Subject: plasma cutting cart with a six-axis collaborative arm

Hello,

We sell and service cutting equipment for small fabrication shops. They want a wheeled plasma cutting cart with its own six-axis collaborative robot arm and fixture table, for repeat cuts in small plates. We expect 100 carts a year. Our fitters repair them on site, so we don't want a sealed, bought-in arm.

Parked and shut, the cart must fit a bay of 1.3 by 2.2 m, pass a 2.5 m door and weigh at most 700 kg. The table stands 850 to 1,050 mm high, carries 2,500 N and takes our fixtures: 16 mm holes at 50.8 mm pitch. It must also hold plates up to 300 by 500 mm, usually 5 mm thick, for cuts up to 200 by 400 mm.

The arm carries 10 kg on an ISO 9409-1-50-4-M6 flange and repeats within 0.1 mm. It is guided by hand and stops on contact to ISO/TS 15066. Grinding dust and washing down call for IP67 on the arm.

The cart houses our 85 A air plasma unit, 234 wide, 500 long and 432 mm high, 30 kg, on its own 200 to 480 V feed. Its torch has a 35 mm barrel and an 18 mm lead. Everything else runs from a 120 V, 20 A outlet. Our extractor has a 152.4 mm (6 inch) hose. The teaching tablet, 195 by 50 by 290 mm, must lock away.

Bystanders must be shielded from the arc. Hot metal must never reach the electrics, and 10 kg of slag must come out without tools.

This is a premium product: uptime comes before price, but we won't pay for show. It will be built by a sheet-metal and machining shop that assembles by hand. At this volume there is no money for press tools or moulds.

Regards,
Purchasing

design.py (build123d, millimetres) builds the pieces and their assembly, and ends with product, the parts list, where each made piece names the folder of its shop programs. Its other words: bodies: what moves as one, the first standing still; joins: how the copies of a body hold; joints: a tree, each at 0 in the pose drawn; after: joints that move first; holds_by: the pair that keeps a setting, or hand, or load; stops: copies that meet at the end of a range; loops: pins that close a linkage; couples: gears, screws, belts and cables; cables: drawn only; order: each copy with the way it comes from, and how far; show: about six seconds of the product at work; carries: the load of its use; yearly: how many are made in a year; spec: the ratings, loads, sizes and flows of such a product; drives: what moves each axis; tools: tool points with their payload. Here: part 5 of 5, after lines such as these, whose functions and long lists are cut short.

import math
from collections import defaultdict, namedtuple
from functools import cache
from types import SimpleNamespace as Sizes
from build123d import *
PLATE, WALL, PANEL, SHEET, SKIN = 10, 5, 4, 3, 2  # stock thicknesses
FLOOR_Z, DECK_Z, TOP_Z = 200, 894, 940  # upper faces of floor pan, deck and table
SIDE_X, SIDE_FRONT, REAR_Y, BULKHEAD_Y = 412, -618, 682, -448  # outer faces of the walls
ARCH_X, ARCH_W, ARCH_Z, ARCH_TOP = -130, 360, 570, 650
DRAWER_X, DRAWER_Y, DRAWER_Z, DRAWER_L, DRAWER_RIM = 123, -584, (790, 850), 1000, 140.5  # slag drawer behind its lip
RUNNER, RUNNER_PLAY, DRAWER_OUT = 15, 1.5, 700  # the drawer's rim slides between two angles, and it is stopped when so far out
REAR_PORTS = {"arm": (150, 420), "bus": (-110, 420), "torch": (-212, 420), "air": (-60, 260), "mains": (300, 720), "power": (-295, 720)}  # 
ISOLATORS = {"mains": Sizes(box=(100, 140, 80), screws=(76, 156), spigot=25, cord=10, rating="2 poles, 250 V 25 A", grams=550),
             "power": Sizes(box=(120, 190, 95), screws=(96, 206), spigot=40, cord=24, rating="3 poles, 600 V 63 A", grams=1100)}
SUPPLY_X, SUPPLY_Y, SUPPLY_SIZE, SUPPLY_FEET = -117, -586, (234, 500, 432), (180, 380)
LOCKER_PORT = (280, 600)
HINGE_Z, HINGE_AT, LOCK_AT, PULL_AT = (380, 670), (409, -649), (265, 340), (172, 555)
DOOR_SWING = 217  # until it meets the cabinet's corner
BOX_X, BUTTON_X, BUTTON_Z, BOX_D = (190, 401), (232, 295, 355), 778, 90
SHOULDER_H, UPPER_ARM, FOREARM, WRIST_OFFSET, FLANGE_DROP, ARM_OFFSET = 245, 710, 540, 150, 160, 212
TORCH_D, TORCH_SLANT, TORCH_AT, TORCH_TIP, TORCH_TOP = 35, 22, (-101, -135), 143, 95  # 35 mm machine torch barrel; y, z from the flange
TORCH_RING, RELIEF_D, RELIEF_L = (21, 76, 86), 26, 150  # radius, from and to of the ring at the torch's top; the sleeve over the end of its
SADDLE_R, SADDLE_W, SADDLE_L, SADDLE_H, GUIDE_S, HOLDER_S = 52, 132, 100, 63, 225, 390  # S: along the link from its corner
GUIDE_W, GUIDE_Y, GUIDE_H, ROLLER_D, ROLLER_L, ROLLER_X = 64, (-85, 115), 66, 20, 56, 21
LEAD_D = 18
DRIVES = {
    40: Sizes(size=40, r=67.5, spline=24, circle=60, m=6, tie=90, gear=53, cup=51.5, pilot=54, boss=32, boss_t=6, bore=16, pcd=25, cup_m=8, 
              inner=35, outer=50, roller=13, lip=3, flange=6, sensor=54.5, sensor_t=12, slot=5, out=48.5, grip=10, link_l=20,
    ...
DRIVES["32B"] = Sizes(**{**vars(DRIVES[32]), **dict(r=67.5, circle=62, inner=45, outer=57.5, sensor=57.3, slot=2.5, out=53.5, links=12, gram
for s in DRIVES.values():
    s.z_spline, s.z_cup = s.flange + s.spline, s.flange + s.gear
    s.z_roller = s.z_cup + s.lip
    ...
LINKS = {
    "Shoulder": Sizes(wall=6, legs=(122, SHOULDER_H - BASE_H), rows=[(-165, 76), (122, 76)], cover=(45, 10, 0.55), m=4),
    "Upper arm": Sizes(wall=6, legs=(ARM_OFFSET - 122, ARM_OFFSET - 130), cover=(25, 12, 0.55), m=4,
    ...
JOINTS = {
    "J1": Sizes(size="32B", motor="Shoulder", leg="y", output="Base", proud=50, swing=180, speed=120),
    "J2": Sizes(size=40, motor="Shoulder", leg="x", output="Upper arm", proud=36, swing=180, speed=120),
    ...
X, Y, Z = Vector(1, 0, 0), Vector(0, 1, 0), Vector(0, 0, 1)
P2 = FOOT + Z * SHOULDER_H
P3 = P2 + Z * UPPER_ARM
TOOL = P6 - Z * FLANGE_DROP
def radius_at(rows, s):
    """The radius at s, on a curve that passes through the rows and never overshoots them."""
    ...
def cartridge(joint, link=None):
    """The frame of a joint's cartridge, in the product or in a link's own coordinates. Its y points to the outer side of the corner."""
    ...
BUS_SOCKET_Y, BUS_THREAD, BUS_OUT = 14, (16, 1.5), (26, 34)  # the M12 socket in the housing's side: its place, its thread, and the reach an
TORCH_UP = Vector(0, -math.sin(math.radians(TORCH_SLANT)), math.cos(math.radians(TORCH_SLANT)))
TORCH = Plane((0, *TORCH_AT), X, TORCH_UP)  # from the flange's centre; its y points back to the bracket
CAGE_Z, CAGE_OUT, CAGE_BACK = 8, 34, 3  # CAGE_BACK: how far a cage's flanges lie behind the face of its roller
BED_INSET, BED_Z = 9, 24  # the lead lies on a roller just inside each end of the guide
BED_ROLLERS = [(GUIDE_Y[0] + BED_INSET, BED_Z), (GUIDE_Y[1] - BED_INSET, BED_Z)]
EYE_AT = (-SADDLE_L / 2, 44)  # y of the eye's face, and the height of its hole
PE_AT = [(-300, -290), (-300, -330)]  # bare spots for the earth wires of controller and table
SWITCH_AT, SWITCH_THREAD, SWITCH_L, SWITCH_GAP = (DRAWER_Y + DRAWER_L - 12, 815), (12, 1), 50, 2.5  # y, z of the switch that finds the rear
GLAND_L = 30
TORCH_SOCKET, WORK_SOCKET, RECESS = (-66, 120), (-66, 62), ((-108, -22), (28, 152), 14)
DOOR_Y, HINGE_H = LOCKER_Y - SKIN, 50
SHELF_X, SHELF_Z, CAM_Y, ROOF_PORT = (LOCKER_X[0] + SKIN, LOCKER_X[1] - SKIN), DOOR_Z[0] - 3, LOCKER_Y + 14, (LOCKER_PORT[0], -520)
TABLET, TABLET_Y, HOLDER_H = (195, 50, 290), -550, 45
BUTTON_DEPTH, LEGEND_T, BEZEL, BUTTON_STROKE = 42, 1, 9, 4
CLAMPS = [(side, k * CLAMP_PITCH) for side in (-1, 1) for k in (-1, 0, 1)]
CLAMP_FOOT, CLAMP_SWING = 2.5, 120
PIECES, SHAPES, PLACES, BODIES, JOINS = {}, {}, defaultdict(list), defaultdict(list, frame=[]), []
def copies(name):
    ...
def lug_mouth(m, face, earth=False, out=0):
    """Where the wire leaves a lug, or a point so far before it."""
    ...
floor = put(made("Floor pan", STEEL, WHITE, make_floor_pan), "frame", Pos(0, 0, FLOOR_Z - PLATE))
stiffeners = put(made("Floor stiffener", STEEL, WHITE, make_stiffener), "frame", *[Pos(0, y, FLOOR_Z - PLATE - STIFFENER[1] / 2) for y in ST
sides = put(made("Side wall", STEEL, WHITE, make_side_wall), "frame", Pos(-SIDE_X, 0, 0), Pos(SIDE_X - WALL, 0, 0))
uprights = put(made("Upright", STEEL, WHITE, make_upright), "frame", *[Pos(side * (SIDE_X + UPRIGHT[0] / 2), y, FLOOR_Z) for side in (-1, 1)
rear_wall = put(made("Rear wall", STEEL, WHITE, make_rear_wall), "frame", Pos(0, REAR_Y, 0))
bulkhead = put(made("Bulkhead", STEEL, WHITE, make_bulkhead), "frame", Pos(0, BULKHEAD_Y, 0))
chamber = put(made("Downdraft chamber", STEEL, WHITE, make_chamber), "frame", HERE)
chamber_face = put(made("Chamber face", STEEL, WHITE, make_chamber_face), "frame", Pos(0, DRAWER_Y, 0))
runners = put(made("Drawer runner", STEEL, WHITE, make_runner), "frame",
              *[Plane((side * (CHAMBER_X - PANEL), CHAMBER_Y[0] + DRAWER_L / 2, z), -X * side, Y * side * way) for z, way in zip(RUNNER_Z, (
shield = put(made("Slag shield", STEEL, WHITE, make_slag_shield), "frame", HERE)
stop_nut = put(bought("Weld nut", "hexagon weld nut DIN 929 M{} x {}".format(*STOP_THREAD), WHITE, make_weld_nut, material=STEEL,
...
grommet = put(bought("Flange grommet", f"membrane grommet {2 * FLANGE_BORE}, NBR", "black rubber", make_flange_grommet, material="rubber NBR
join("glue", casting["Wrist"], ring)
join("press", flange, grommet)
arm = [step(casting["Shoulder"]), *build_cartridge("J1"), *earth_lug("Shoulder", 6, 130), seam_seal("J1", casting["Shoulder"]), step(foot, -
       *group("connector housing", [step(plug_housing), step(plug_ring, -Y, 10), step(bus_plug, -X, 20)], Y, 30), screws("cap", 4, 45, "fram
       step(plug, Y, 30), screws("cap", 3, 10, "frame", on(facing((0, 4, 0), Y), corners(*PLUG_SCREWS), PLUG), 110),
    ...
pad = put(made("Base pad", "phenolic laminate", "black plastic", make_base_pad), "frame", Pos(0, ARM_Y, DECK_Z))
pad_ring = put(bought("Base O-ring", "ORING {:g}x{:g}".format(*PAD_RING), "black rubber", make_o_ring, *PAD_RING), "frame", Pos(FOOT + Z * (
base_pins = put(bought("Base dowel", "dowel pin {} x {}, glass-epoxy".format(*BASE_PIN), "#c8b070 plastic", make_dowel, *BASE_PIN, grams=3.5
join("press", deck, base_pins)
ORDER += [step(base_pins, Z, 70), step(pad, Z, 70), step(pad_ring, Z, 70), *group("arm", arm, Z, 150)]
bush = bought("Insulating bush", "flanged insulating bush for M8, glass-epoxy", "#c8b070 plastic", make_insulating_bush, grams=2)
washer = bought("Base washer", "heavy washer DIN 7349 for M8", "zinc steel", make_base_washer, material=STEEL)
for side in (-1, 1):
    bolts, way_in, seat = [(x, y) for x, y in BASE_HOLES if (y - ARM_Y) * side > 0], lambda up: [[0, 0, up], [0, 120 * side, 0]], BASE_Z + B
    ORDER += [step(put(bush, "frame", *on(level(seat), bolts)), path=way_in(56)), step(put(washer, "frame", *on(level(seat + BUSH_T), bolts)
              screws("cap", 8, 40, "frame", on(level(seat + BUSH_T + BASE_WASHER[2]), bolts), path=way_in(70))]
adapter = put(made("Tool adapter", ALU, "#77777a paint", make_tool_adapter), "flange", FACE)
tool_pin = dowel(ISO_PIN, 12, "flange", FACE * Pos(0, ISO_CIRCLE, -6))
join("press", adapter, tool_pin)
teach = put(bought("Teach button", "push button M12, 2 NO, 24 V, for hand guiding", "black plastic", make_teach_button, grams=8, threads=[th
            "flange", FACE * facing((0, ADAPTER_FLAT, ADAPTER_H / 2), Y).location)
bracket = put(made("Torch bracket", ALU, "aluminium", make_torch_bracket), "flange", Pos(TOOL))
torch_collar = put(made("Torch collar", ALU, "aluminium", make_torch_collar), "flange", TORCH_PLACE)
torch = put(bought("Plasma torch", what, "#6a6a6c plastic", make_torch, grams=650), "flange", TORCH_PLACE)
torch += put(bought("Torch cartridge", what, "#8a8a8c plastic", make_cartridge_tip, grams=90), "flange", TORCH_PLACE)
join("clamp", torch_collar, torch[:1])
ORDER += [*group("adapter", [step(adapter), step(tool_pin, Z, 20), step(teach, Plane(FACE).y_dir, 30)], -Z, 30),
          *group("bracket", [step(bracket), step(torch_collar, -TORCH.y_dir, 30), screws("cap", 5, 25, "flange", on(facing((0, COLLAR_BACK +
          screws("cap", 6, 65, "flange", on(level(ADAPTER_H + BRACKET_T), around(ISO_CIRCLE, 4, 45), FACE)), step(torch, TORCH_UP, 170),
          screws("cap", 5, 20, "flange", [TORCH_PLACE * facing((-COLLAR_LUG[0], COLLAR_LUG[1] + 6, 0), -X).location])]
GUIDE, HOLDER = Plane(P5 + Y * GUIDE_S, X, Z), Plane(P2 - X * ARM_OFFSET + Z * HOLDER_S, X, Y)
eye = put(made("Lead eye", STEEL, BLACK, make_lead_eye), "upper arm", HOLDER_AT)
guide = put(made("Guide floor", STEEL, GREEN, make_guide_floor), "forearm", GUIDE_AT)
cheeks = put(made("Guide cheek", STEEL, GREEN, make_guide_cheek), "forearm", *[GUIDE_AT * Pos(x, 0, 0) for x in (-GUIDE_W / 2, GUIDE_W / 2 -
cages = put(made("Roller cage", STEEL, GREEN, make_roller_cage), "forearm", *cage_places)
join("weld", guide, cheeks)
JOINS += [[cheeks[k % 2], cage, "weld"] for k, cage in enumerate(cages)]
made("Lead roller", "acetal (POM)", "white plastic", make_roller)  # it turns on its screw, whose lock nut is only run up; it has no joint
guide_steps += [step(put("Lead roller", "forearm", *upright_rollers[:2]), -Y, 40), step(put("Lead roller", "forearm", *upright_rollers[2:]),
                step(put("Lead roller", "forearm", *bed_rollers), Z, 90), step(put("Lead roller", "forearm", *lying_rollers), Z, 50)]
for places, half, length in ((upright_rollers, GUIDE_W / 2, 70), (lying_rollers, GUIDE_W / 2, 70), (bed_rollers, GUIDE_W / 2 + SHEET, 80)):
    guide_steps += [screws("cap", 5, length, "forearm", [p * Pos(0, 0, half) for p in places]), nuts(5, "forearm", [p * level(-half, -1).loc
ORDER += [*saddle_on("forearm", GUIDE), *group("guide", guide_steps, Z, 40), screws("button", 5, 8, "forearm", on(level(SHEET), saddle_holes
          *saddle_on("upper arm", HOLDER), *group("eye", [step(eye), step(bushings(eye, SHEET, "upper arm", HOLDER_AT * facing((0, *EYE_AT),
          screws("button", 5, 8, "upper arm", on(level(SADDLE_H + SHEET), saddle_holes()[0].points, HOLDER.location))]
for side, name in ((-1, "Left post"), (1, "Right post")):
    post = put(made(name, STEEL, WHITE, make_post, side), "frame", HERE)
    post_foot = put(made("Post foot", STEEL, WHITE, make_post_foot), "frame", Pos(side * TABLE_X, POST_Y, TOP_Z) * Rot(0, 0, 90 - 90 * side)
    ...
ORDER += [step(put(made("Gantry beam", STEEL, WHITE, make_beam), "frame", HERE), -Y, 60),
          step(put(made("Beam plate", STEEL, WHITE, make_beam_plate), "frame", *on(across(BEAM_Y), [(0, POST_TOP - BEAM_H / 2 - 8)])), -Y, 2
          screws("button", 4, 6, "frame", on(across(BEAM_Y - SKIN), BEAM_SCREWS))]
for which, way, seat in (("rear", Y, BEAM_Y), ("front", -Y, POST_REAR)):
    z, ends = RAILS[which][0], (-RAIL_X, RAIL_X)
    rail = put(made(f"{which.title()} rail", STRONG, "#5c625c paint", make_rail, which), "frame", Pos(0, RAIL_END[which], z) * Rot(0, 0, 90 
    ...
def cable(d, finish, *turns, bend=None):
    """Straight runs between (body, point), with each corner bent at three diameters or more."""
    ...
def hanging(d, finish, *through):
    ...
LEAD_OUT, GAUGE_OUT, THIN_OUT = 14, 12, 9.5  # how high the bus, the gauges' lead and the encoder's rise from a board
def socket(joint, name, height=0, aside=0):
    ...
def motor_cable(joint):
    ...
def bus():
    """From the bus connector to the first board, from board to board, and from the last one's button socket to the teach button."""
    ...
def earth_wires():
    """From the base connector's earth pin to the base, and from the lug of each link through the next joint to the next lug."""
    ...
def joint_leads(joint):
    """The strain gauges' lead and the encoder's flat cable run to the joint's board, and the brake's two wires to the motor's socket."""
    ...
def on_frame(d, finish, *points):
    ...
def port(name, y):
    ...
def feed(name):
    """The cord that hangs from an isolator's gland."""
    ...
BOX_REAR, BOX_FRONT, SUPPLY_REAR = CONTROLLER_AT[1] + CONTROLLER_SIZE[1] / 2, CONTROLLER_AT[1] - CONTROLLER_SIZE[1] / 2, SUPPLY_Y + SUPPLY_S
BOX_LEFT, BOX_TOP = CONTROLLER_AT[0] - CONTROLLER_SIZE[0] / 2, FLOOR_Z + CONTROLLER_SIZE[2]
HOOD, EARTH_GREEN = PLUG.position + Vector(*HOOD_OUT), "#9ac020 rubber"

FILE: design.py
BUS_END, BUS_Y = BUS_SOCKET.from_local_coords((BUS_OUT[1], 0, BUS_OUT[0])), REAR_Y + GLAND_L + 30
EYE = HOLDER.from_local_coords((0, EYE_AT[0], SADDLE_H + EYE_AT[1]))
GUIDE_WAY = [GUIDE.from_local_coords((0, y, SADDLE_H + BED_Z + (ROLLER_D + LEAD_D) / 2)) for y in (GUIDE_Y[1] + CAGE_OUT, BED_ROLLERS[0][0])]
TORCH_END = TOOL + TORCH.origin + TORCH_UP * TORCH_TOP
(torch_x, torch_z), (work_x, work_z) = ((SUPPLY_X + x, FLOOR_Z + z) for x, z in (TORCH_SOCKET, WORK_SOCKET))
LEAD_X, LEAD_Y = -275, SUPPLY_Y - 57
work_end, table_earth = (Vector(spot.X, spot.Y, mouth.Z) for spot, mouth in zip(WIRE_SPOTS, (lug_mouth(8, WORK_LUG), lug_mouth(6, TABLE_LUG, True))))
SPIGOT_Y = REAR_Y - WALL - 3
LIGHT_AT = P2 + (X + Z).normalized() * (radius_at(LINKS["Shoulder"].rows, 0) - 1.2)

CABLES = [
    *[motor_cable(joint) for joint in JOINTS],
    *bus(),
    *earth_wires(),
    *[lead for joint in JOINTS for lead in joint_leads(joint)],
    *[cable(1.1, colour, socket("J2", "light and button", 0, aside), socket("J2", "light and button", LEAD_OUT, aside), ("shoulder", LIGHT_AT - (X + Z) * 15 + Y * side), ("shoulder", LIGHT_AT + Y * side))
      for colour, aside, side in (("black rubber", 1.25, -0.6), ("red rubber", 2.5, 0.6))],
    on_frame(GLANDS["arm"], "black rubber", port("arm", BOX_REAR), port("arm", HOOD.Y), (REAR_PORTS["arm"][0], HOOD.Y, HOOD.Z), HOOD),
    on_frame(GLANDS["bus"], "grey rubber", (BOX_LEFT, BOX_REAR - 50, REAR_PORTS["bus"][1]), port("bus", BOX_REAR - 50), port("bus", BUS_Y), (REAR_PORTS["bus"][0], BUS_Y, BUS_END.Z - 50), (BUS_END.X, BUS_Y, BUS_END.Z), BUS_END),
    hanging(LEAD_D, "#48484a rubber", ("frame", (torch_x, SUPPLY_Y, torch_z), -Y), ("frame", ((torch_x + LEAD_X) / 2, LEAD_Y, torch_z), -X), ("frame", (LEAD_X, SUPPLY_Y, torch_z), Y),
            ("frame", (LEAD_X, SUPPLY_REAR, torch_z), Y), ("frame", port("torch", REAR_Y - 60), Y), ("frame", port("torch", REAR_Y + 15), Y),
            ("frame", (-ARM_OFFSET, 790, 560), Z), ("frame", (-ARM_OFFSET, 770, 980), Z), ("upper arm", EYE - Z * 30, Z), ("upper arm", EYE + Z * 30, Z),
            ("upper arm", P3 + Vector(-95, 100, -75), (0.7, 0, 0.7)), ("elbow", P3 + Vector(45, 70, 60), (0.3, -0.7, 0.65)), ("forearm", GUIDE_WAY[0], -Y), ("forearm", GUIDE_WAY[1], -Y),
            ("forearm", GUIDE_WAY[1] + Vector(0, -45, -10), (0, -1, -0.5)), ("flange", TORCH_END + TORCH_UP * RELIEF_L, -TORCH_UP), ("flange", TORCH_END, -TORCH_UP)),
    hanging(RELIEF_D, "#48484a rubber", ("flange", TORCH_END + TORCH_UP * RELIEF_L, -TORCH_UP), ("flange", TORCH_END, -TORCH_UP)),
    on_frame(9, "black rubber", (work_x, SUPPLY_Y, work_z), (work_x, SUPPLY_Y - 30, work_z), (LEAD_X - 20, SUPPLY_Y - 30, work_z), (LEAD_X - 20, work_end.Y, work_z), (work_end.X, work_end.Y, ARCH_Z),
             work_end, lug_mouth(8, WORK_LUG)),
    on_frame(7, "copper", lug_mouth(6, STRAP_LUGS[0]), *[lug_mouth(6, face, out=30) for face in STRAP_LUGS], lug_mouth(6, STRAP_LUGS[1])),
    on_frame(6, EARTH_GREEN, (40, BOX_FRONT, 230), (40, 0, 230), (PE_AT[0][0], 0, 230), lug_mouth(6, FLOOR_LUGS[0], True, 50), lug_mouth(6, FLOOR_LUGS[0], True)),
    on_frame(6, EARTH_GREEN, lug_mouth(6, TABLE_LUG, True), table_earth, (table_earth.X, table_earth.Y, ARCH_Z), (table_earth.X - 15, table_earth.Y, 280), lug_mouth(6, FLOOR_LUGS[1], True, 40), lug_mouth(6, FLOOR_LUGS[1], True)),
    *[feed(name) for name in ISOLATORS],
    on_frame(ISOLATORS["mains"].cord, "black rubber", port("mains", SPIGOT_Y), port("mains", 620), (250, 620, 400), (250, BOX_REAR, 400)),
    on_frame(ISOLATORS["power"].cord, "black rubber", port("power", SPIGOT_Y), port("power", 590), (CORD_X, 590, FLOOR_Z + CORD_R), (CORD_X, 330, FLOOR_Z + CORD_R), (-150, 120, 260), (-150, SUPPLY_REAR, 260)),
    hanging(6, EARTH_GREEN, ("frame", Vector(port("power", SPIGOT_Y)) + X * 15.5, -Y), ("frame", Vector(port("power", SPIGOT_Y)) + Vector(50, -38, 0), X), ("frame", lug_mouth(6, BOND_LUG, True), -Z)),

    on_frame(GLANDS["air"], "blue rubber", port("air", SUPPLY_REAR), port("air", REAR_Y + GLAND_L + 40)),
    on_frame(4, "grey rubber", SWITCH_FACE.offset(SWITCH_L).origin, SWITCH_FACE.offset(SWITCH_L + 25).origin, (SWITCH_FACE.offset(SWITCH_L + 25).origin.X, SWITCH_AT[0], BOX_TOP)),
    on_frame(7, "grey rubber", (-40, SUPPLY_REAR, 450), (-40, 40, 450), (80, 40, 450), (80, BOX_FRONT, 450)),
    *[on_frame(4, "grey rubber", (x, DOOR_Y - LEGEND_T + BUTTON_DEPTH, BUTTON_Z), (x, DOOR_Y + BUTTON_DEPTH + 20, BUTTON_Z), (ROOF_PORT[0] + k * 5, ROOF_PORT[1], BUTTON_Z + 10), (ROOF_PORT[0] + k * 5, ROOF_PORT[1], LOCKER_PORT[1] + 4),
               (ROOF_PORT[0] + k * 5, -100, LOCKER_PORT[1] + 4), (250 + k * 10, 60, 500), (250 + k * 10, BOX_FRONT, 500)) for k, x in zip((-1, 0, 1), BUTTON_X)],
    on_frame(6, "black rubber", (LOCKER_PORT[0], TABLET_Y + TABLET[1] / 2, LOCKER_PORT[1] - 20), (LOCKER_PORT[0], -505, LOCKER_PORT[1] - 20), (LOCKER_PORT[0], -475, LOCKER_PORT[1] - 4), (LOCKER_PORT[0], -100, LOCKER_PORT[1] - 4), (200, 60, 500), (200, BOX_FRONT, 500)),
]


# ---------------------------------------------------------------- axes
# The ranges are the arm's own, and it has no hard stops. On this cart the controller's safety zones keep it off table, gantry and curtains.
AXES, ROTORS, COUPLES, MOTORS = [], [], [], []
CHAIN = ["Base", *LINKS, "Flange"]
for (joint, j), parent, child in zip(JOINTS.items(), CHAIN, CHAIN[1:]):
    s, frame, run = DRIVES[j.size], cartridge(joint), RUNNING[joint]
    axis = [round(v) for v in frame.z_dir * (1 if j.motor == parent else -1)]
    AXES.append({"name": joint, "type": "hinge", "on": body_of(parent), "moves": body_of(child), "at": list(frame.offset(s.z_roller + s.roller / 2).origin), "axis": axis, "range": [-j.swing, j.swing]})
    ROTORS.append({"name": f"{joint} rotor", "type": "hinge", "on": body_of(j.motor), "moves": f"{joint} rotor", "at": list(frame.offset(s.z_stack - s.stack / 2).origin), "axis": axis})
    COUPLES.append({"follows": f"{joint} rotor", "drive": joint, "ratio": s.ratio * (-1 if j.motor == parent else 1), "between": [run.wave, run.flex], "unit": True})
    MOTORS.append({"joint": joint, "by": [run.stator, run.rotor], "rated": s.rated, "peak": s.peak, "speed": j.speed, "brake": True})
AXES[4]["range"] = [90 - JOINTS["J5"].swing, 90 + JOINTS["J5"].swing]  # J5 swings about the straight wrist, which lies at 90

OVER_WORK = (9.7, -29.9, -12, -4.7, 39.5, 12)
OVAL = [(18, -32.5, 0.2, -26.3, 46.4, 51.5), (24.3, -31.4, 6, -36.4, 40.9, 76.8), (28.4, -27.4, 14.6, -39.8, 39.7, 88.8), (29.5, -20.1, 25.6, -40.6, 45, 88),
        (25.5, -11.8, 34.9, -36.7, 55.4, 71), (15.6, -7.8, 33.4, -12.4, 61.9, 25.5), (0, -11.9, 20.4, 19.5, 52.1, -29.9), (-9.5, -20.2, 7.4, 30.9, 39.7, -56),
        (-11, -27.5, -4, 32.3, 33.4, -60.5), (-7.4, -31.5, -10.8, 27.9, 34.7, -49.7), (0.2, -32.6, -11.2, 15.8, 41.7, -24.8), (9.7, -32.5, -6.1, -5.4, 48, 13.1)]


def pose(angles):
    return dict(zip(JOINTS, angles))


def clamps(angle):
    return {f"clamp {k + 1}": angle for k in range(len(CLAMPS))}


if __name__ == "__main__":
    assembly = Compound(children=[
        *copies("Floor pan"),  # Floor pan
        *copies("Floor stiffener"),  # Floor stiffener
        *copies("Side wall"),  # Side wall
        *copies("Upright"),  # Upright
        *copies("Rear wall"),  # Rear wall
        *copies("Bulkhead"),  # Bulkhead
        *copies("Downdraft chamber"),  # Downdraft chamber
        *copies("Chamber face"),  # Chamber face
        *copies("Drawer runner"),  # Drawer runner
        *copies("Slag shield"),  # Slag shield
        *copies("Weld nut"),  # Weld nut
        *copies("Duct collar"),  # Duct collar
        *copies("Deck"),  # Deck
        *copies("Swivel plate"),  # Swivel plate
        *copies("Swivel fork"),  # Swivel fork
        *copies("Swivel wheel"),  # Swivel wheel
        *copies("Hexagon bolt M10x30"),  # Hexagon bolt M10x30
        *copies("Nut M10"),  # Nut M10
        *copies("Hexagon bolt M10x16"),  # Hexagon bolt M10x16
        *copies("Rigid fork"),  # Rigid fork
        *copies("Braked wheel"),  # Braked wheel
        *copies("Cable bushing 5"),  # Cable bushing 5
        *copies("Cable bushing 4"),  # Cable bushing 4
        *copies("Cable gland 14"),  # Cable gland 14
        *copies("Gland nut"),  # Gland nut
        *copies("Cable gland 9"),  # Cable gland 9
        *copies("Cable gland 12"),  # Cable gland 12
        *copies("Mains isolator"),  # Mains isolator
        *copies("Mains isolator handle"),  # Mains isolator handle
        *copies("Button screw M5x10"),  # Button screw M5x10
        *copies("Power isolator"),  # Power isolator
        *copies("Power isolator handle"),  # Power isolator handle
        *copies("Cord clamp"),  # Cord clamp
        *copies("Cable lug M6"),  # Cable lug M6
        *copies("Lock washer M6"),  # Lock washer M6
        *copies("Cap screw M6x8"),  # Cap screw M6x8
        *copies("Cap screw M6x10"),  # Cap screw M6x10
        *copies("Controller"),  # Controller
        *copies("Plasma supply"),  # Plasma supply
        *copies("Supply sockets"),  # Supply sockets
        *copies("Supply display"),  # Supply display
        *copies("Supply knob"),  # Supply knob
        *copies("Cap screw M6x20"),  # Cap screw M6x20
        *copies("Cap screw M6x12"),  # Cap screw M6x12
        *copies("Button screw M4x6"),  # Button screw M4x6
        *copies("Locker"),  # Locker
        *copies("Locker plinth"),  # Locker plinth
        *copies("Locker roof"),  # Locker roof
        *copies("Cable bushing 2"),  # Cable bushing 2
        *copies("Button box"),  # Button box
        *copies("Legend plate"),  # Legend plate
        *copies("Stop legend"),  # Stop legend
        *copies("Start button"),  # Start button
        *copies("Start cap"),  # Start cap
        *copies("Torch selector"),  # Torch selector
        *copies("Selector knob"),  # Selector knob
        *copies("Emergency stop button"),  # Emergency stop button
        *copies("Stop mushroom"),  # Stop mushroom
        *copies("Button nut"),  # Button nut
        *copies("Locker door"),  # Locker door
        *copies("Hinge leaf"),  # Hinge leaf
        *copies("Door leaf"),  # Door leaf
        *copies("Lock barrel"),  # Lock barrel
        *copies("Lock plug"),  # Lock plug
        *copies("Barrel nut"),  # Barrel nut
        *copies("Lock cam"),  # Lock cam
        *copies("Teach tablet"),  # Teach tablet
        *copies("Tablet holder"),  # Tablet holder
        *copies("Clinch nut M4"),  # Clinch nut M4
        *copies("Nut M5"),  # Nut M5
        *copies("Door plate"),  # Door plate
        *copies("Door pull"),  # Door pull
        *copies("Slag pan"),  # Slag pan
        *copies("Pan end"),  # Pan end
        *copies("Drawer front"),  # Drawer front
        *copies("Stop lug"),  # Stop lug
        *copies("Slot cap"),  # Slot cap
        *copies("Plunger body"),  # Plunger body
        *copies("Plunger pin"),  # Plunger pin
        *copies("Drawer switch"),  # Drawer switch
        *copies("Switch nut"),  # Switch nut
        *copies("Drawer catch"),  # Drawer catch
        *copies("Corner guard"),  # Corner guard
        *copies("Table top"),  # Table top
        *copies("Table skirt"),  # Table skirt
        *copies("Long rib"),  # Long rib
        *copies("Cross rib"),  # Cross rib
        *copies("Rear rib"),  # Rear rib
        *copies("Terminal cover"),  # Terminal cover
        *copies("Table spacer"),  # Table spacer
        *copies("Countersunk screw M10x60"),  # Countersunk screw M10x60
        *copies("Cable lug M8"),  # Cable lug M8
        *copies("Lock washer M8"),  # Lock washer M8
        *copies("Cap screw M8x12"),  # Cap screw M8x12
        *copies("Button screw M5x8"),  # Button screw M5x8
        *copies("Blank plate"),  # Blank plate
        *copies("Cable hook"),  # Cable hook
        *copies("Tray sole"),  # Tray sole
        *copies("Tray handle"),  # Tray handle
        *copies("Tray end"),  # Tray end
        *copies("Tray side"),  # Tray side
        *copies("Tray rim"),  # Tray rim
        *copies("Countersunk screw M6x16"),  # Countersunk screw M6x16
        *copies("Clinch nut M5"),  # Clinch nut M5
        *copies("Button screw M6x16"),  # Button screw M6x16
        *copies("Countersunk screw M5x12"),  # Countersunk screw M5x12
        *copies("Toggle clamp"),  # Toggle clamp
        *copies("Clamp arm"),  # Clamp arm
        *copies("Clamp link"),  # Clamp link
        *copies("Clamp lever"),  # Clamp lever
        *copies("Clamp grip"),  # Clamp grip
        *copies("Clamp tip"),  # Clamp tip
        *copies("Cap screw M5x8"),  # Cap screw M5x8
        *copies("Shoulder"),  # Shoulder
        *copies("Upper arm"),  # Upper arm
        *copies("Elbow"),  # Elbow
        *copies("Forearm"),  # Forearm
        *copies("Wrist"),  # Wrist
        *copies("Base"),  # Base
        *copies("Connector housing"),  # Connector housing
        *copies("Housing O-ring"),  # Housing O-ring
        *copies("Base connector"),  # Base connector
        *copies("Bus connector"),  # Bus connector
        *copies("Harness clamp"),  # Harness clamp
        *copies("Wrist ring"),  # Wrist ring
        *copies("Tool flange"),  # Tool flange
        *copies("Flange grommet"),  # Flange grommet
        *copies("Motor housing 32B"),  # Motor housing 32B
        *copies("End shield 32"),  # End shield 32
        *copies("Rotor shaft 32"),  # Rotor shaft 32
        *copies("Bearing housing 32B"),  # Bearing housing 32B
        *copies("Clamp ring 32B"),  # Clamp ring 32B
        *copies("Output hub 32B"),  # Output hub 32B
        *copies("Torque sensor 32B"),  # Torque sensor 32B
        *copies("Cable tube 32"),  # Cable tube 32
        *copies("Joint board large"),  # Joint board large
        *copies("Stator 32"),  # Stator 32
        *copies("Rotor 32"),  # Rotor 32
        *copies("Ball bearing outer ring 32"),  # Ball bearing outer ring 32
        *copies("Ball bearing inner ring 32"),  # Ball bearing inner ring 32
        *copies("Wave washer 32"),  # Wave washer 32
        *copies("Wave generator 32"),  # Wave generator 32
        *copies("Flexspline 32"),  # Flexspline 32
        *copies("Circular spline 32"),  # Circular spline 32
        *copies("Crossed roller outer ring 32B"),  # Crossed roller outer ring 32B
        *copies("Crossed roller inner ring 32B"),  # Crossed roller inner ring 32B
        *copies("Outer bearing shim 32B"),  # Outer bearing shim 32B
        *copies("Inner bearing shim 32B"),  # Inner bearing shim 32B
        *copies("Brake body 32"),  # Brake body 32
        *copies("Brake disc 32"),  # Brake disc 32
        *copies("Encoder read head 32"),  # Encoder read head 32
        *copies("Motor encoder ring 32"),  # Motor encoder ring 32
        *copies("Output encoder ring 32"),  # Output encoder ring 32
        *copies("Set screw M2x6"),  # Set screw M2x6
        *copies("Tube bush 32"),  # Tube bush 32
        *copies("Lip seal 32B"),  # Lip seal 32B
        *copies("Tube seal 32"),  # Tube seal 32
        *copies("Strain gauge ring 32B"),  # Strain gauge ring 32B
        *copies("Standoff M3"),  # Standoff M3
        *copies("Friction shim 32"),  # Friction shim 32
        *copies("Harness sleeve 32"),  # Harness sleeve 32
        *copies("Dowel 4x12"),  # Dowel 4x12
        *copies("Dowel 5x16"),  # Dowel 5x16
        *copies("Board anchor large"),  # Board anchor large
        *copies("Output anchor large"),  # Output anchor large
        *copies("Cap screw M3x8"),  # Cap screw M3x8
        *copies("Cable tie large"),  # Cable tie large
        *copies("Cap screw M6x25"),  # Cap screw M6x25
        *copies("Cap screw M5x30"),  # Cap screw M5x30
        *copies("Cap screw M3x16"),  # Cap screw M3x16
        *copies("Cap screw M5x70"),  # Cap screw M5x70
        *copies("Cap screw M3x10"),  # Cap screw M3x10
        *copies("Cap screw M5x80"),  # Cap screw M5x80
        *copies("Cable lug M4"),  # Cable lug M4
        *copies("Lock washer M4"),  # Lock washer M4
        *copies("Cap screw M4x6"),  # Cap screw M4x6
        *copies("Face seal 152"),  # Face seal 152
        *copies("Cap screw M5x16"),  # Cap screw M5x16
        *copies("Cap screw M4x8"),  # Cap screw M4x8
        *copies("Cap screw M4x45"),  # Cap screw M4x45
        *copies("Motor housing 40"),  # Motor housing 40
        *copies("End shield 40"),  # End shield 40
        *copies("Rotor shaft 40"),  # Rotor shaft 40
        *copies("Bearing housing 40"),  # Bearing housing 40
        *copies("Clamp ring 40"),  # Clamp ring 40
        *copies("Output hub 40"),  # Output hub 40
        *copies("Torque sensor 40"),  # Torque sensor 40
        *copies("Cable tube 40"),  # Cable tube 40
        *copies("Stator 40"),  # Stator 40
        *copies("Rotor 40"),  # Rotor 40
        *copies("Ball bearing outer ring 40"),  # Ball bearing outer ring 40
        *copies("Ball bearing inner ring 40"),  # Ball bearing inner ring 40
        *copies("Wave washer 40"),  # Wave washer 40
        *copies("Wave generator 40"),  # Wave generator 40
        *copies("Flexspline 40"),  # Flexspline 40
        *copies("Circular spline 40"),  # Circular spline 40
        *copies("Crossed roller outer ring 40"),  # Crossed roller outer ring 40
        *copies("Crossed roller inner ring 40"),  # Crossed roller inner ring 40
        *copies("Outer bearing shim 40"),  # Outer bearing shim 40
        *copies("Inner bearing shim 40"),  # Inner bearing shim 40
        *copies("Brake body 40"),  # Brake body 40
        *copies("Brake disc 40"),  # Brake disc 40
        *copies("Encoder read head 40"),  # Encoder read head 40
        *copies("Motor encoder ring 40"),  # Motor encoder ring 40
        *copies("Output encoder ring 40"),  # Output encoder ring 40
        *copies("Tube bush 40"),  # Tube bush 40
        *copies("Lip seal 40"),  # Lip seal 40
        *copies("Tube seal 40"),  # Tube seal 40
        *copies("Strain gauge ring 40"),  # Strain gauge ring 40
        *copies("Friction shim 40"),  # Friction shim 40
        *copies("Harness sleeve 40"),  # Harness sleeve 40
        *copies("Dowel 6x18"),  # Dowel 6x18
        *copies("Cap screw M8x30"),  # Cap screw M8x30
        *copies("Cap screw M6x80"),  # Cap screw M6x80
        *copies("Cap screw M6x90"),  # Cap screw M6x90
        *copies("Motor housing 32"),  # Motor housing 32
        *copies("Bearing housing 32"),  # Bearing housing 32
        *copies("Clamp ring 32"),  # Clamp ring 32
        *copies("Output hub 32"),  # Output hub 32
        *copies("Torque sensor 32"),  # Torque sensor 32
        *copies("Crossed roller outer ring 32"),  # Crossed roller outer ring 32
        *copies("Crossed roller inner ring 32"),  # Crossed roller inner ring 32
        *copies("Outer bearing shim 32"),  # Outer bearing shim 32
        *copies("Inner bearing shim 32"),  # Inner bearing shim 32
        *copies("Lip seal 32"),  # Lip seal 32
        *copies("Strain gauge ring 32"),  # Strain gauge ring 32
        *copies("Face seal 128"),  # Face seal 128
        *copies("Motor housing 25"),  # Motor housing 25
        *copies("End shield 25"),  # End shield 25
        *copies("Rotor shaft 25"),  # Rotor shaft 25
        *copies("Bearing housing 25"),  # Bearing housing 25
        *copies("Clamp ring 25"),  # Clamp ring 25
        *copies("Output hub 25"),  # Output hub 25
        *copies("Torque sensor 25"),  # Torque sensor 25
        *copies("Cable tube 25"),  # Cable tube 25
        *copies("Joint board small"),  # Joint board small
        *copies("Stator 25"),  # Stator 25
        *copies("Rotor 25"),  # Rotor 25
        *copies("Ball bearing outer ring 25"),  # Ball bearing outer ring 25
        *copies("Ball bearing inner ring 25"),  # Ball bearing inner ring 25
        *copies("Wave washer 25"),  # Wave washer 25
        *copies("Wave generator 25"),  # Wave generator 25
        *copies("Flexspline 25"),  # Flexspline 25
        *copies("Circular spline 25"),  # Circular spline 25
        *copies("Crossed roller outer ring 25"),  # Crossed roller outer ring 25
        *copies("Crossed roller inner ring 25"),  # Crossed roller inner ring 25
        *copies("Outer bearing shim 25"),  # Outer bearing shim 25
        *copies("Inner bearing shim 25"),  # Inner bearing shim 25
        *copies("Brake body 25"),  # Brake body 25
        *copies("Brake disc 25"),  # Brake disc 25
        *copies("Encoder read head 25"),  # Encoder read head 25
        *copies("Motor encoder ring 25"),  # Motor encoder ring 25
        *copies("Output encoder ring 25"),  # Output encoder ring 25
        *copies("Tube bush 25"),  # Tube bush 25
        *copies("Lip seal 25"),  # Lip seal 25
        *copies("Tube seal 25"),  # Tube seal 25
        *copies("Strain gauge ring 25"),  # Strain gauge ring 25
        *copies("Standoff M2.5"),  # Standoff M2.5
        *copies("Friction shim 25"),  # Friction shim 25
        *copies("Harness sleeve 25"),  # Harness sleeve 25
        *copies("Dowel 3x9"),  # Dowel 3x9
        *copies("Board anchor small"),  # Board anchor small
        *copies("Output anchor small"),  # Output anchor small
        *copies("Cap screw M2.5x8"),  # Cap screw M2.5x8
        *copies("Cable tie small"),  # Cable tie small
        *copies("Cap screw M5x25"),  # Cap screw M5x25
        *copies("Cap screw M2.5x16"),  # Cap screw M2.5x16
        *copies("Cap screw M4x60"),  # Cap screw M4x60
        *copies("Cap screw M2.5x10"),  # Cap screw M2.5x10
        *copies("Cap screw M4x70"),  # Cap screw M4x70
        *copies("Face seal 116"),  # Face seal 116
        *copies("Cap screw M4x16"),  # Cap screw M4x16
        *copies("Motor housing 20"),  # Motor housing 20
        *copies("End shield 20"),  # End shield 20
        *copies("Rotor shaft 20"),  # Rotor shaft 20
        *copies("Bearing housing 20"),  # Bearing housing 20
        *copies("Clamp ring 20"),  # Clamp ring 20
        *copies("Output hub 20"),  # Output hub 20
        *copies("Torque sensor 20"),  # Torque sensor 20
        *copies("Cable tube 20"),  # Cable tube 20
        *copies("Stator 20"),  # Stator 20
        *copies("Rotor 20"),  # Rotor 20
        *copies("Ball bearing outer ring 20"),  # Ball bearing outer ring 20
        *copies("Ball bearing inner ring 20"),  # Ball bearing inner ring 20
        *copies("Wave washer 20"),  # Wave washer 20
        *copies("Wave generator 20"),  # Wave generator 20
        *copies("Flexspline 20"),  # Flexspline 20
        *copies("Circular spline 20"),  # Circular spline 20
        *copies("Crossed roller outer ring 20"),  # Crossed roller outer ring 20
        *copies("Crossed roller inner ring 20"),  # Crossed roller inner ring 20
        *copies("Outer bearing shim 20"),  # Outer bearing shim 20
        *copies("Inner bearing shim 20"),  # Inner bearing shim 20
        *copies("Brake body 20"),  # Brake body 20
        *copies("Brake disc 20"),  # Brake disc 20
        *copies("Encoder read head 20"),  # Encoder read head 20
        *copies("Motor encoder ring 20"),  # Motor encoder ring 20
        *copies("Output encoder ring 20"),  # Output encoder ring 20
        *copies("Tube bush 20"),  # Tube bush 20
        *copies("Lip seal 20"),  # Lip seal 20
        *copies("Tube seal 20"),  # Tube seal 20
        *copies("Strain gauge ring 20"),  # Strain gauge ring 20
        *copies("Friction shim 20"),  # Friction shim 20
        *copies("Harness sleeve 20"),  # Harness sleeve 20
        *copies("Dowel 3x10"),  # Dowel 3x10
        *copies("Cap screw M4x20"),  # Cap screw M4x20
        *copies("Cap screw M2.5x12"),  # Cap screw M2.5x12
        *copies("Cap screw M3x55"),  # Cap screw M3x55
        *copies("Cap screw M3x60"),  # Cap screw M3x60
        *copies("Face seal 102"),  # Face seal 102
        *copies("Cap screw M3x12"),  # Cap screw M3x12
        *copies("Face seal 94"),  # Face seal 94
        *copies("Shoulder cover"),  # Shoulder cover
        *copies("Shoulder gasket"),  # Shoulder gasket
        *copies("Cap screw M4x12"),  # Cap screw M4x12
        *copies("Status light"),  # Status light
        *copies("Upper arm lower cover"),  # Upper arm lower cover
        *copies("Upper arm lower gasket"),  # Upper arm lower gasket
        *copies("Upper arm top cover"),  # Upper arm top cover
        *copies("Upper arm top gasket"),  # Upper arm top gasket
        *copies("Elbow cover"),  # Elbow cover
        *copies("Elbow gasket"),  # Elbow gasket
        *copies("Forearm cover"),  # Forearm cover
        *copies("Forearm gasket"),  # Forearm gasket
        *copies("Wrist cover"),  # Wrist cover
        *copies("Wrist gasket"),  # Wrist gasket
        *copies("Base pad"),  # Base pad
        *copies("Base O-ring"),  # Base O-ring
        *copies("Base dowel"),  # Base dowel
        *copies("Insulating bush"),  # Insulating bush
        *copies("Base washer"),  # Base washer
        *copies("Cap screw M8x40"),  # Cap screw M8x40
        *copies("Tool adapter"),  # Tool adapter
        *copies("Dowel 6x12"),  # Dowel 6x12
        *copies("Teach button"),  # Teach button
        *copies("Torch bracket"),  # Torch bracket
        *copies("Torch collar"),  # Torch collar
        *copies("Plasma torch"),  # Plasma torch
        *copies("Torch cartridge"),  # Torch cartridge
        *copies("Cap screw M6x65"),  # Cap screw M6x65
        *copies("Cap screw M5x20"),  # Cap screw M5x20
        *copies("Lead eye"),  # Lead eye
        *copies("Guide floor"),  # Guide floor
        *copies("Guide cheek"),  # Guide cheek
        *copies("Roller cage"),  # Roller cage
        *copies("Lead roller"),  # Lead roller
        *copies("Lock nut M5"),  # Lock nut M5
        *copies("Saddle"),  # Saddle
        *copies("U-bolt"),  # U-bolt
        *copies("Nut M6"),  # Nut M6
        *copies("Cable bushing 3"),  # Cable bushing 3
        *copies("Left post"),  # Left post
        *copies("Post foot"),  # Post foot
        *copies("Post strip"),  # Post strip
        *copies("Hexagon bolt M12x30"),  # Hexagon bolt M12x30
        *copies("Washer M12"),  # Washer M12
        *copies("Nut M12"),  # Nut M12
        *copies("Right post"),  # Right post
        *copies("Gantry beam"),  # Gantry beam
        *copies("Beam plate"),  # Beam plate
        *copies("Rear rail"),  # Rear rail
        *copies("Tube insert"),  # Tube insert
        *copies("Rear curtain"),  # Rear curtain
        *copies("Rear eyelet"),  # Rear eyelet
        *copies("Curtain ring"),  # Curtain ring
        *copies("Button screw M10x25"),  # Button screw M10x25
        *copies("Front rail"),  # Front rail
        *copies("Front curtain"),  # Front curtain
        *copies("Front eyelet"),  # Front eyelet
    ])

product = {
    "name": "Plasma cutting cart with a six-axis collaborative robot arm",
    "yearly": 100,
    "pieces": PIECES,
    "bodies": BODIES,
    "joins": JOINS,

    "joints": [
        *AXES, *ROTORS, *SWIVELS, *WHEELS, *SWITCHES, *TOGGLES,
        # For emptying, the plunger's knob is pulled, and the drawer is taken by both rims and drawn right out. The leaves are drawn in their slots, and don't bend as it moves
        {"name": "drawer", "type": "slide", "on": "frame", "moves": "drawer", "at": [0, BULKHEAD_Y, DRAWER_Z[1]], "axis": [0, -1, 0], "range": [0, DRAWER_OUT], "holds_by": [catches[0], pan[0]]},
        {"name": "door", "type": "hinge", "on": "frame", "moves": "door", "at": [*HINGE_AT, sum(HINGE_Z) / 2], "axis": [0, 0, 1], "range": [0, DOOR_SWING], "after": {"lock": 90}, "holds_by": [hinge_leaves[0], door_leaves[0]]},
        {"name": "lock", "type": "hinge", "on": "door", "moves": "lock", "at": [LOCK_AT[0], DOOR_Y, LOCK_AT[1]], "axis": [0, 1, 0], "range": [0, 90], "holds_by": barrel},
    ],
    "stops": [{"joint": "drawer", "at": DRAWER_OUT, "between": [stop_lug[0], drawer_stop[1]]}],
    "loops": KNEES,
    "couples": COUPLES,
    "drives": MOTORS,
    "tools": [{"on": flange[0], "at": list(TOOL), "payload_kg": 10}],
    # Rails: 120 V 20 A mains through the mains isolator to the controller; from it 200 V three-phase to each motor (7 A peak at J2, 4 A at J1 and J3, 2 A at the wrist),
    #   24 V 2 A for the brakes, 24 V 0.5 A for the boards, and 3.6 V from its battery for the encoders' turn counters;
    #   200 to 480 V, 43 A at most, by 4 x 10 mm2 through the power isolator to the plasma supply, which gives 85 A between torch and work lead. The units' own switches stay on.
    # Motors and brakes of J1 to J6: a servo amplifier and a brake output each in the controller, by the arm cable, the base connector and one orange cable each
    #   (three phases and the brake's pair; with the earth they take 31 of its 37 poles, and the cable's screen lies on its shell).
    #   The brakes' 24 V passes two relays in series, whose contacts are read back; no board can release a brake.
    # Encoders and torque sensor of each joint: that joint's board, by a white flat cable and a thin grey lead. A board has two channels, each with its own bridge,
    #   amplifier, processor and RS-485 line (8 Mbit/s; all six joints answer 4000 times a second). Channel 1 gives the amplifiers the motor's angle, channel 2 reads the output's;
    #   the controller's safety processor compares the two angles through the gear's ratio, and the two torques.
    #   The bus has a screened cable of its own to the M12 bus connector (7 of 8 poles, screen on the shell), and runs on from board to board:
    #   a red lead (24 V, battery, return) and a black one (two twisted pairs, screened).
    #   Teach button: a contact for each channel, on the board of J6. Status light: the board of J2. Plugs and the bus's end resistors aren't drawn
    # All leads of a joint are tied at both ends of its cable tube (at J6 the flange's grommet grips the far end), so no plug, lug or tab takes their weight or twist.
    #   Between the ties their fine-strand PTFE cores lie loose, with 6 of slack for the twist; each lead is drawn as one straight cable
    # Start button, torch selector and the two channels of the stop button: three grey cables to the controller; a stop opens the amplifiers' contactors,
    #   the brakes' relays and the torch's start line (the grey cable to the supply). The boards' 24 V stays on. The tablet's stop runs in its own cable.
    # Drawer switch: a grey cable to a 24 V input of the controller; the torch's start line stays open unless the slag drawer is shut.
    # Earth: each feed is bonded to the welded cabinet by a 16 mm2 wire and a lug of its own, the power isolator's terminal to the rear wall and the controller to the floor pan;
    #   from there to the table; and by the arm cable's leading pin to a lug on the base and on each of the five castings.
    # Cutting current: torch, work, tray rim, copper strap, table, work lead; each lug is bolted to bare metal. The cabinet carries none of it, and the arm stands insulated from it.
    # The two mains cords and the air hose are drawn only to just past their glands
    "cables": CABLES,
    "order": ORDER,
    "show": [
        {"move": clamps(CLAMP_SWING), "seconds": 0.4}, {"move": clamps(0), "seconds": 0.4}, {"move": pose(OVER_WORK), "seconds": 0.8}, {"move": pose(OVAL[-1]), "seconds": 0.2},
        *[{"move": pose(angles), "seconds": 0.28, "steady": True} for angles in OVAL],
        {"move": pose(OVER_WORK), "seconds": 0.2}, {"move": {**pose([0] * 6), "drawer": DRAWER_OUT}, "seconds": 0.8}, {"move": {"drawer": 0}, "seconds": 0.4},
    ],
    "carries": [{"on": top, "newtons": 2500}],
    "spec": {"grams": 650000, "volts": 120, "watts": 1000, "mates": [[flange[0], "PCD 50"]]},
}
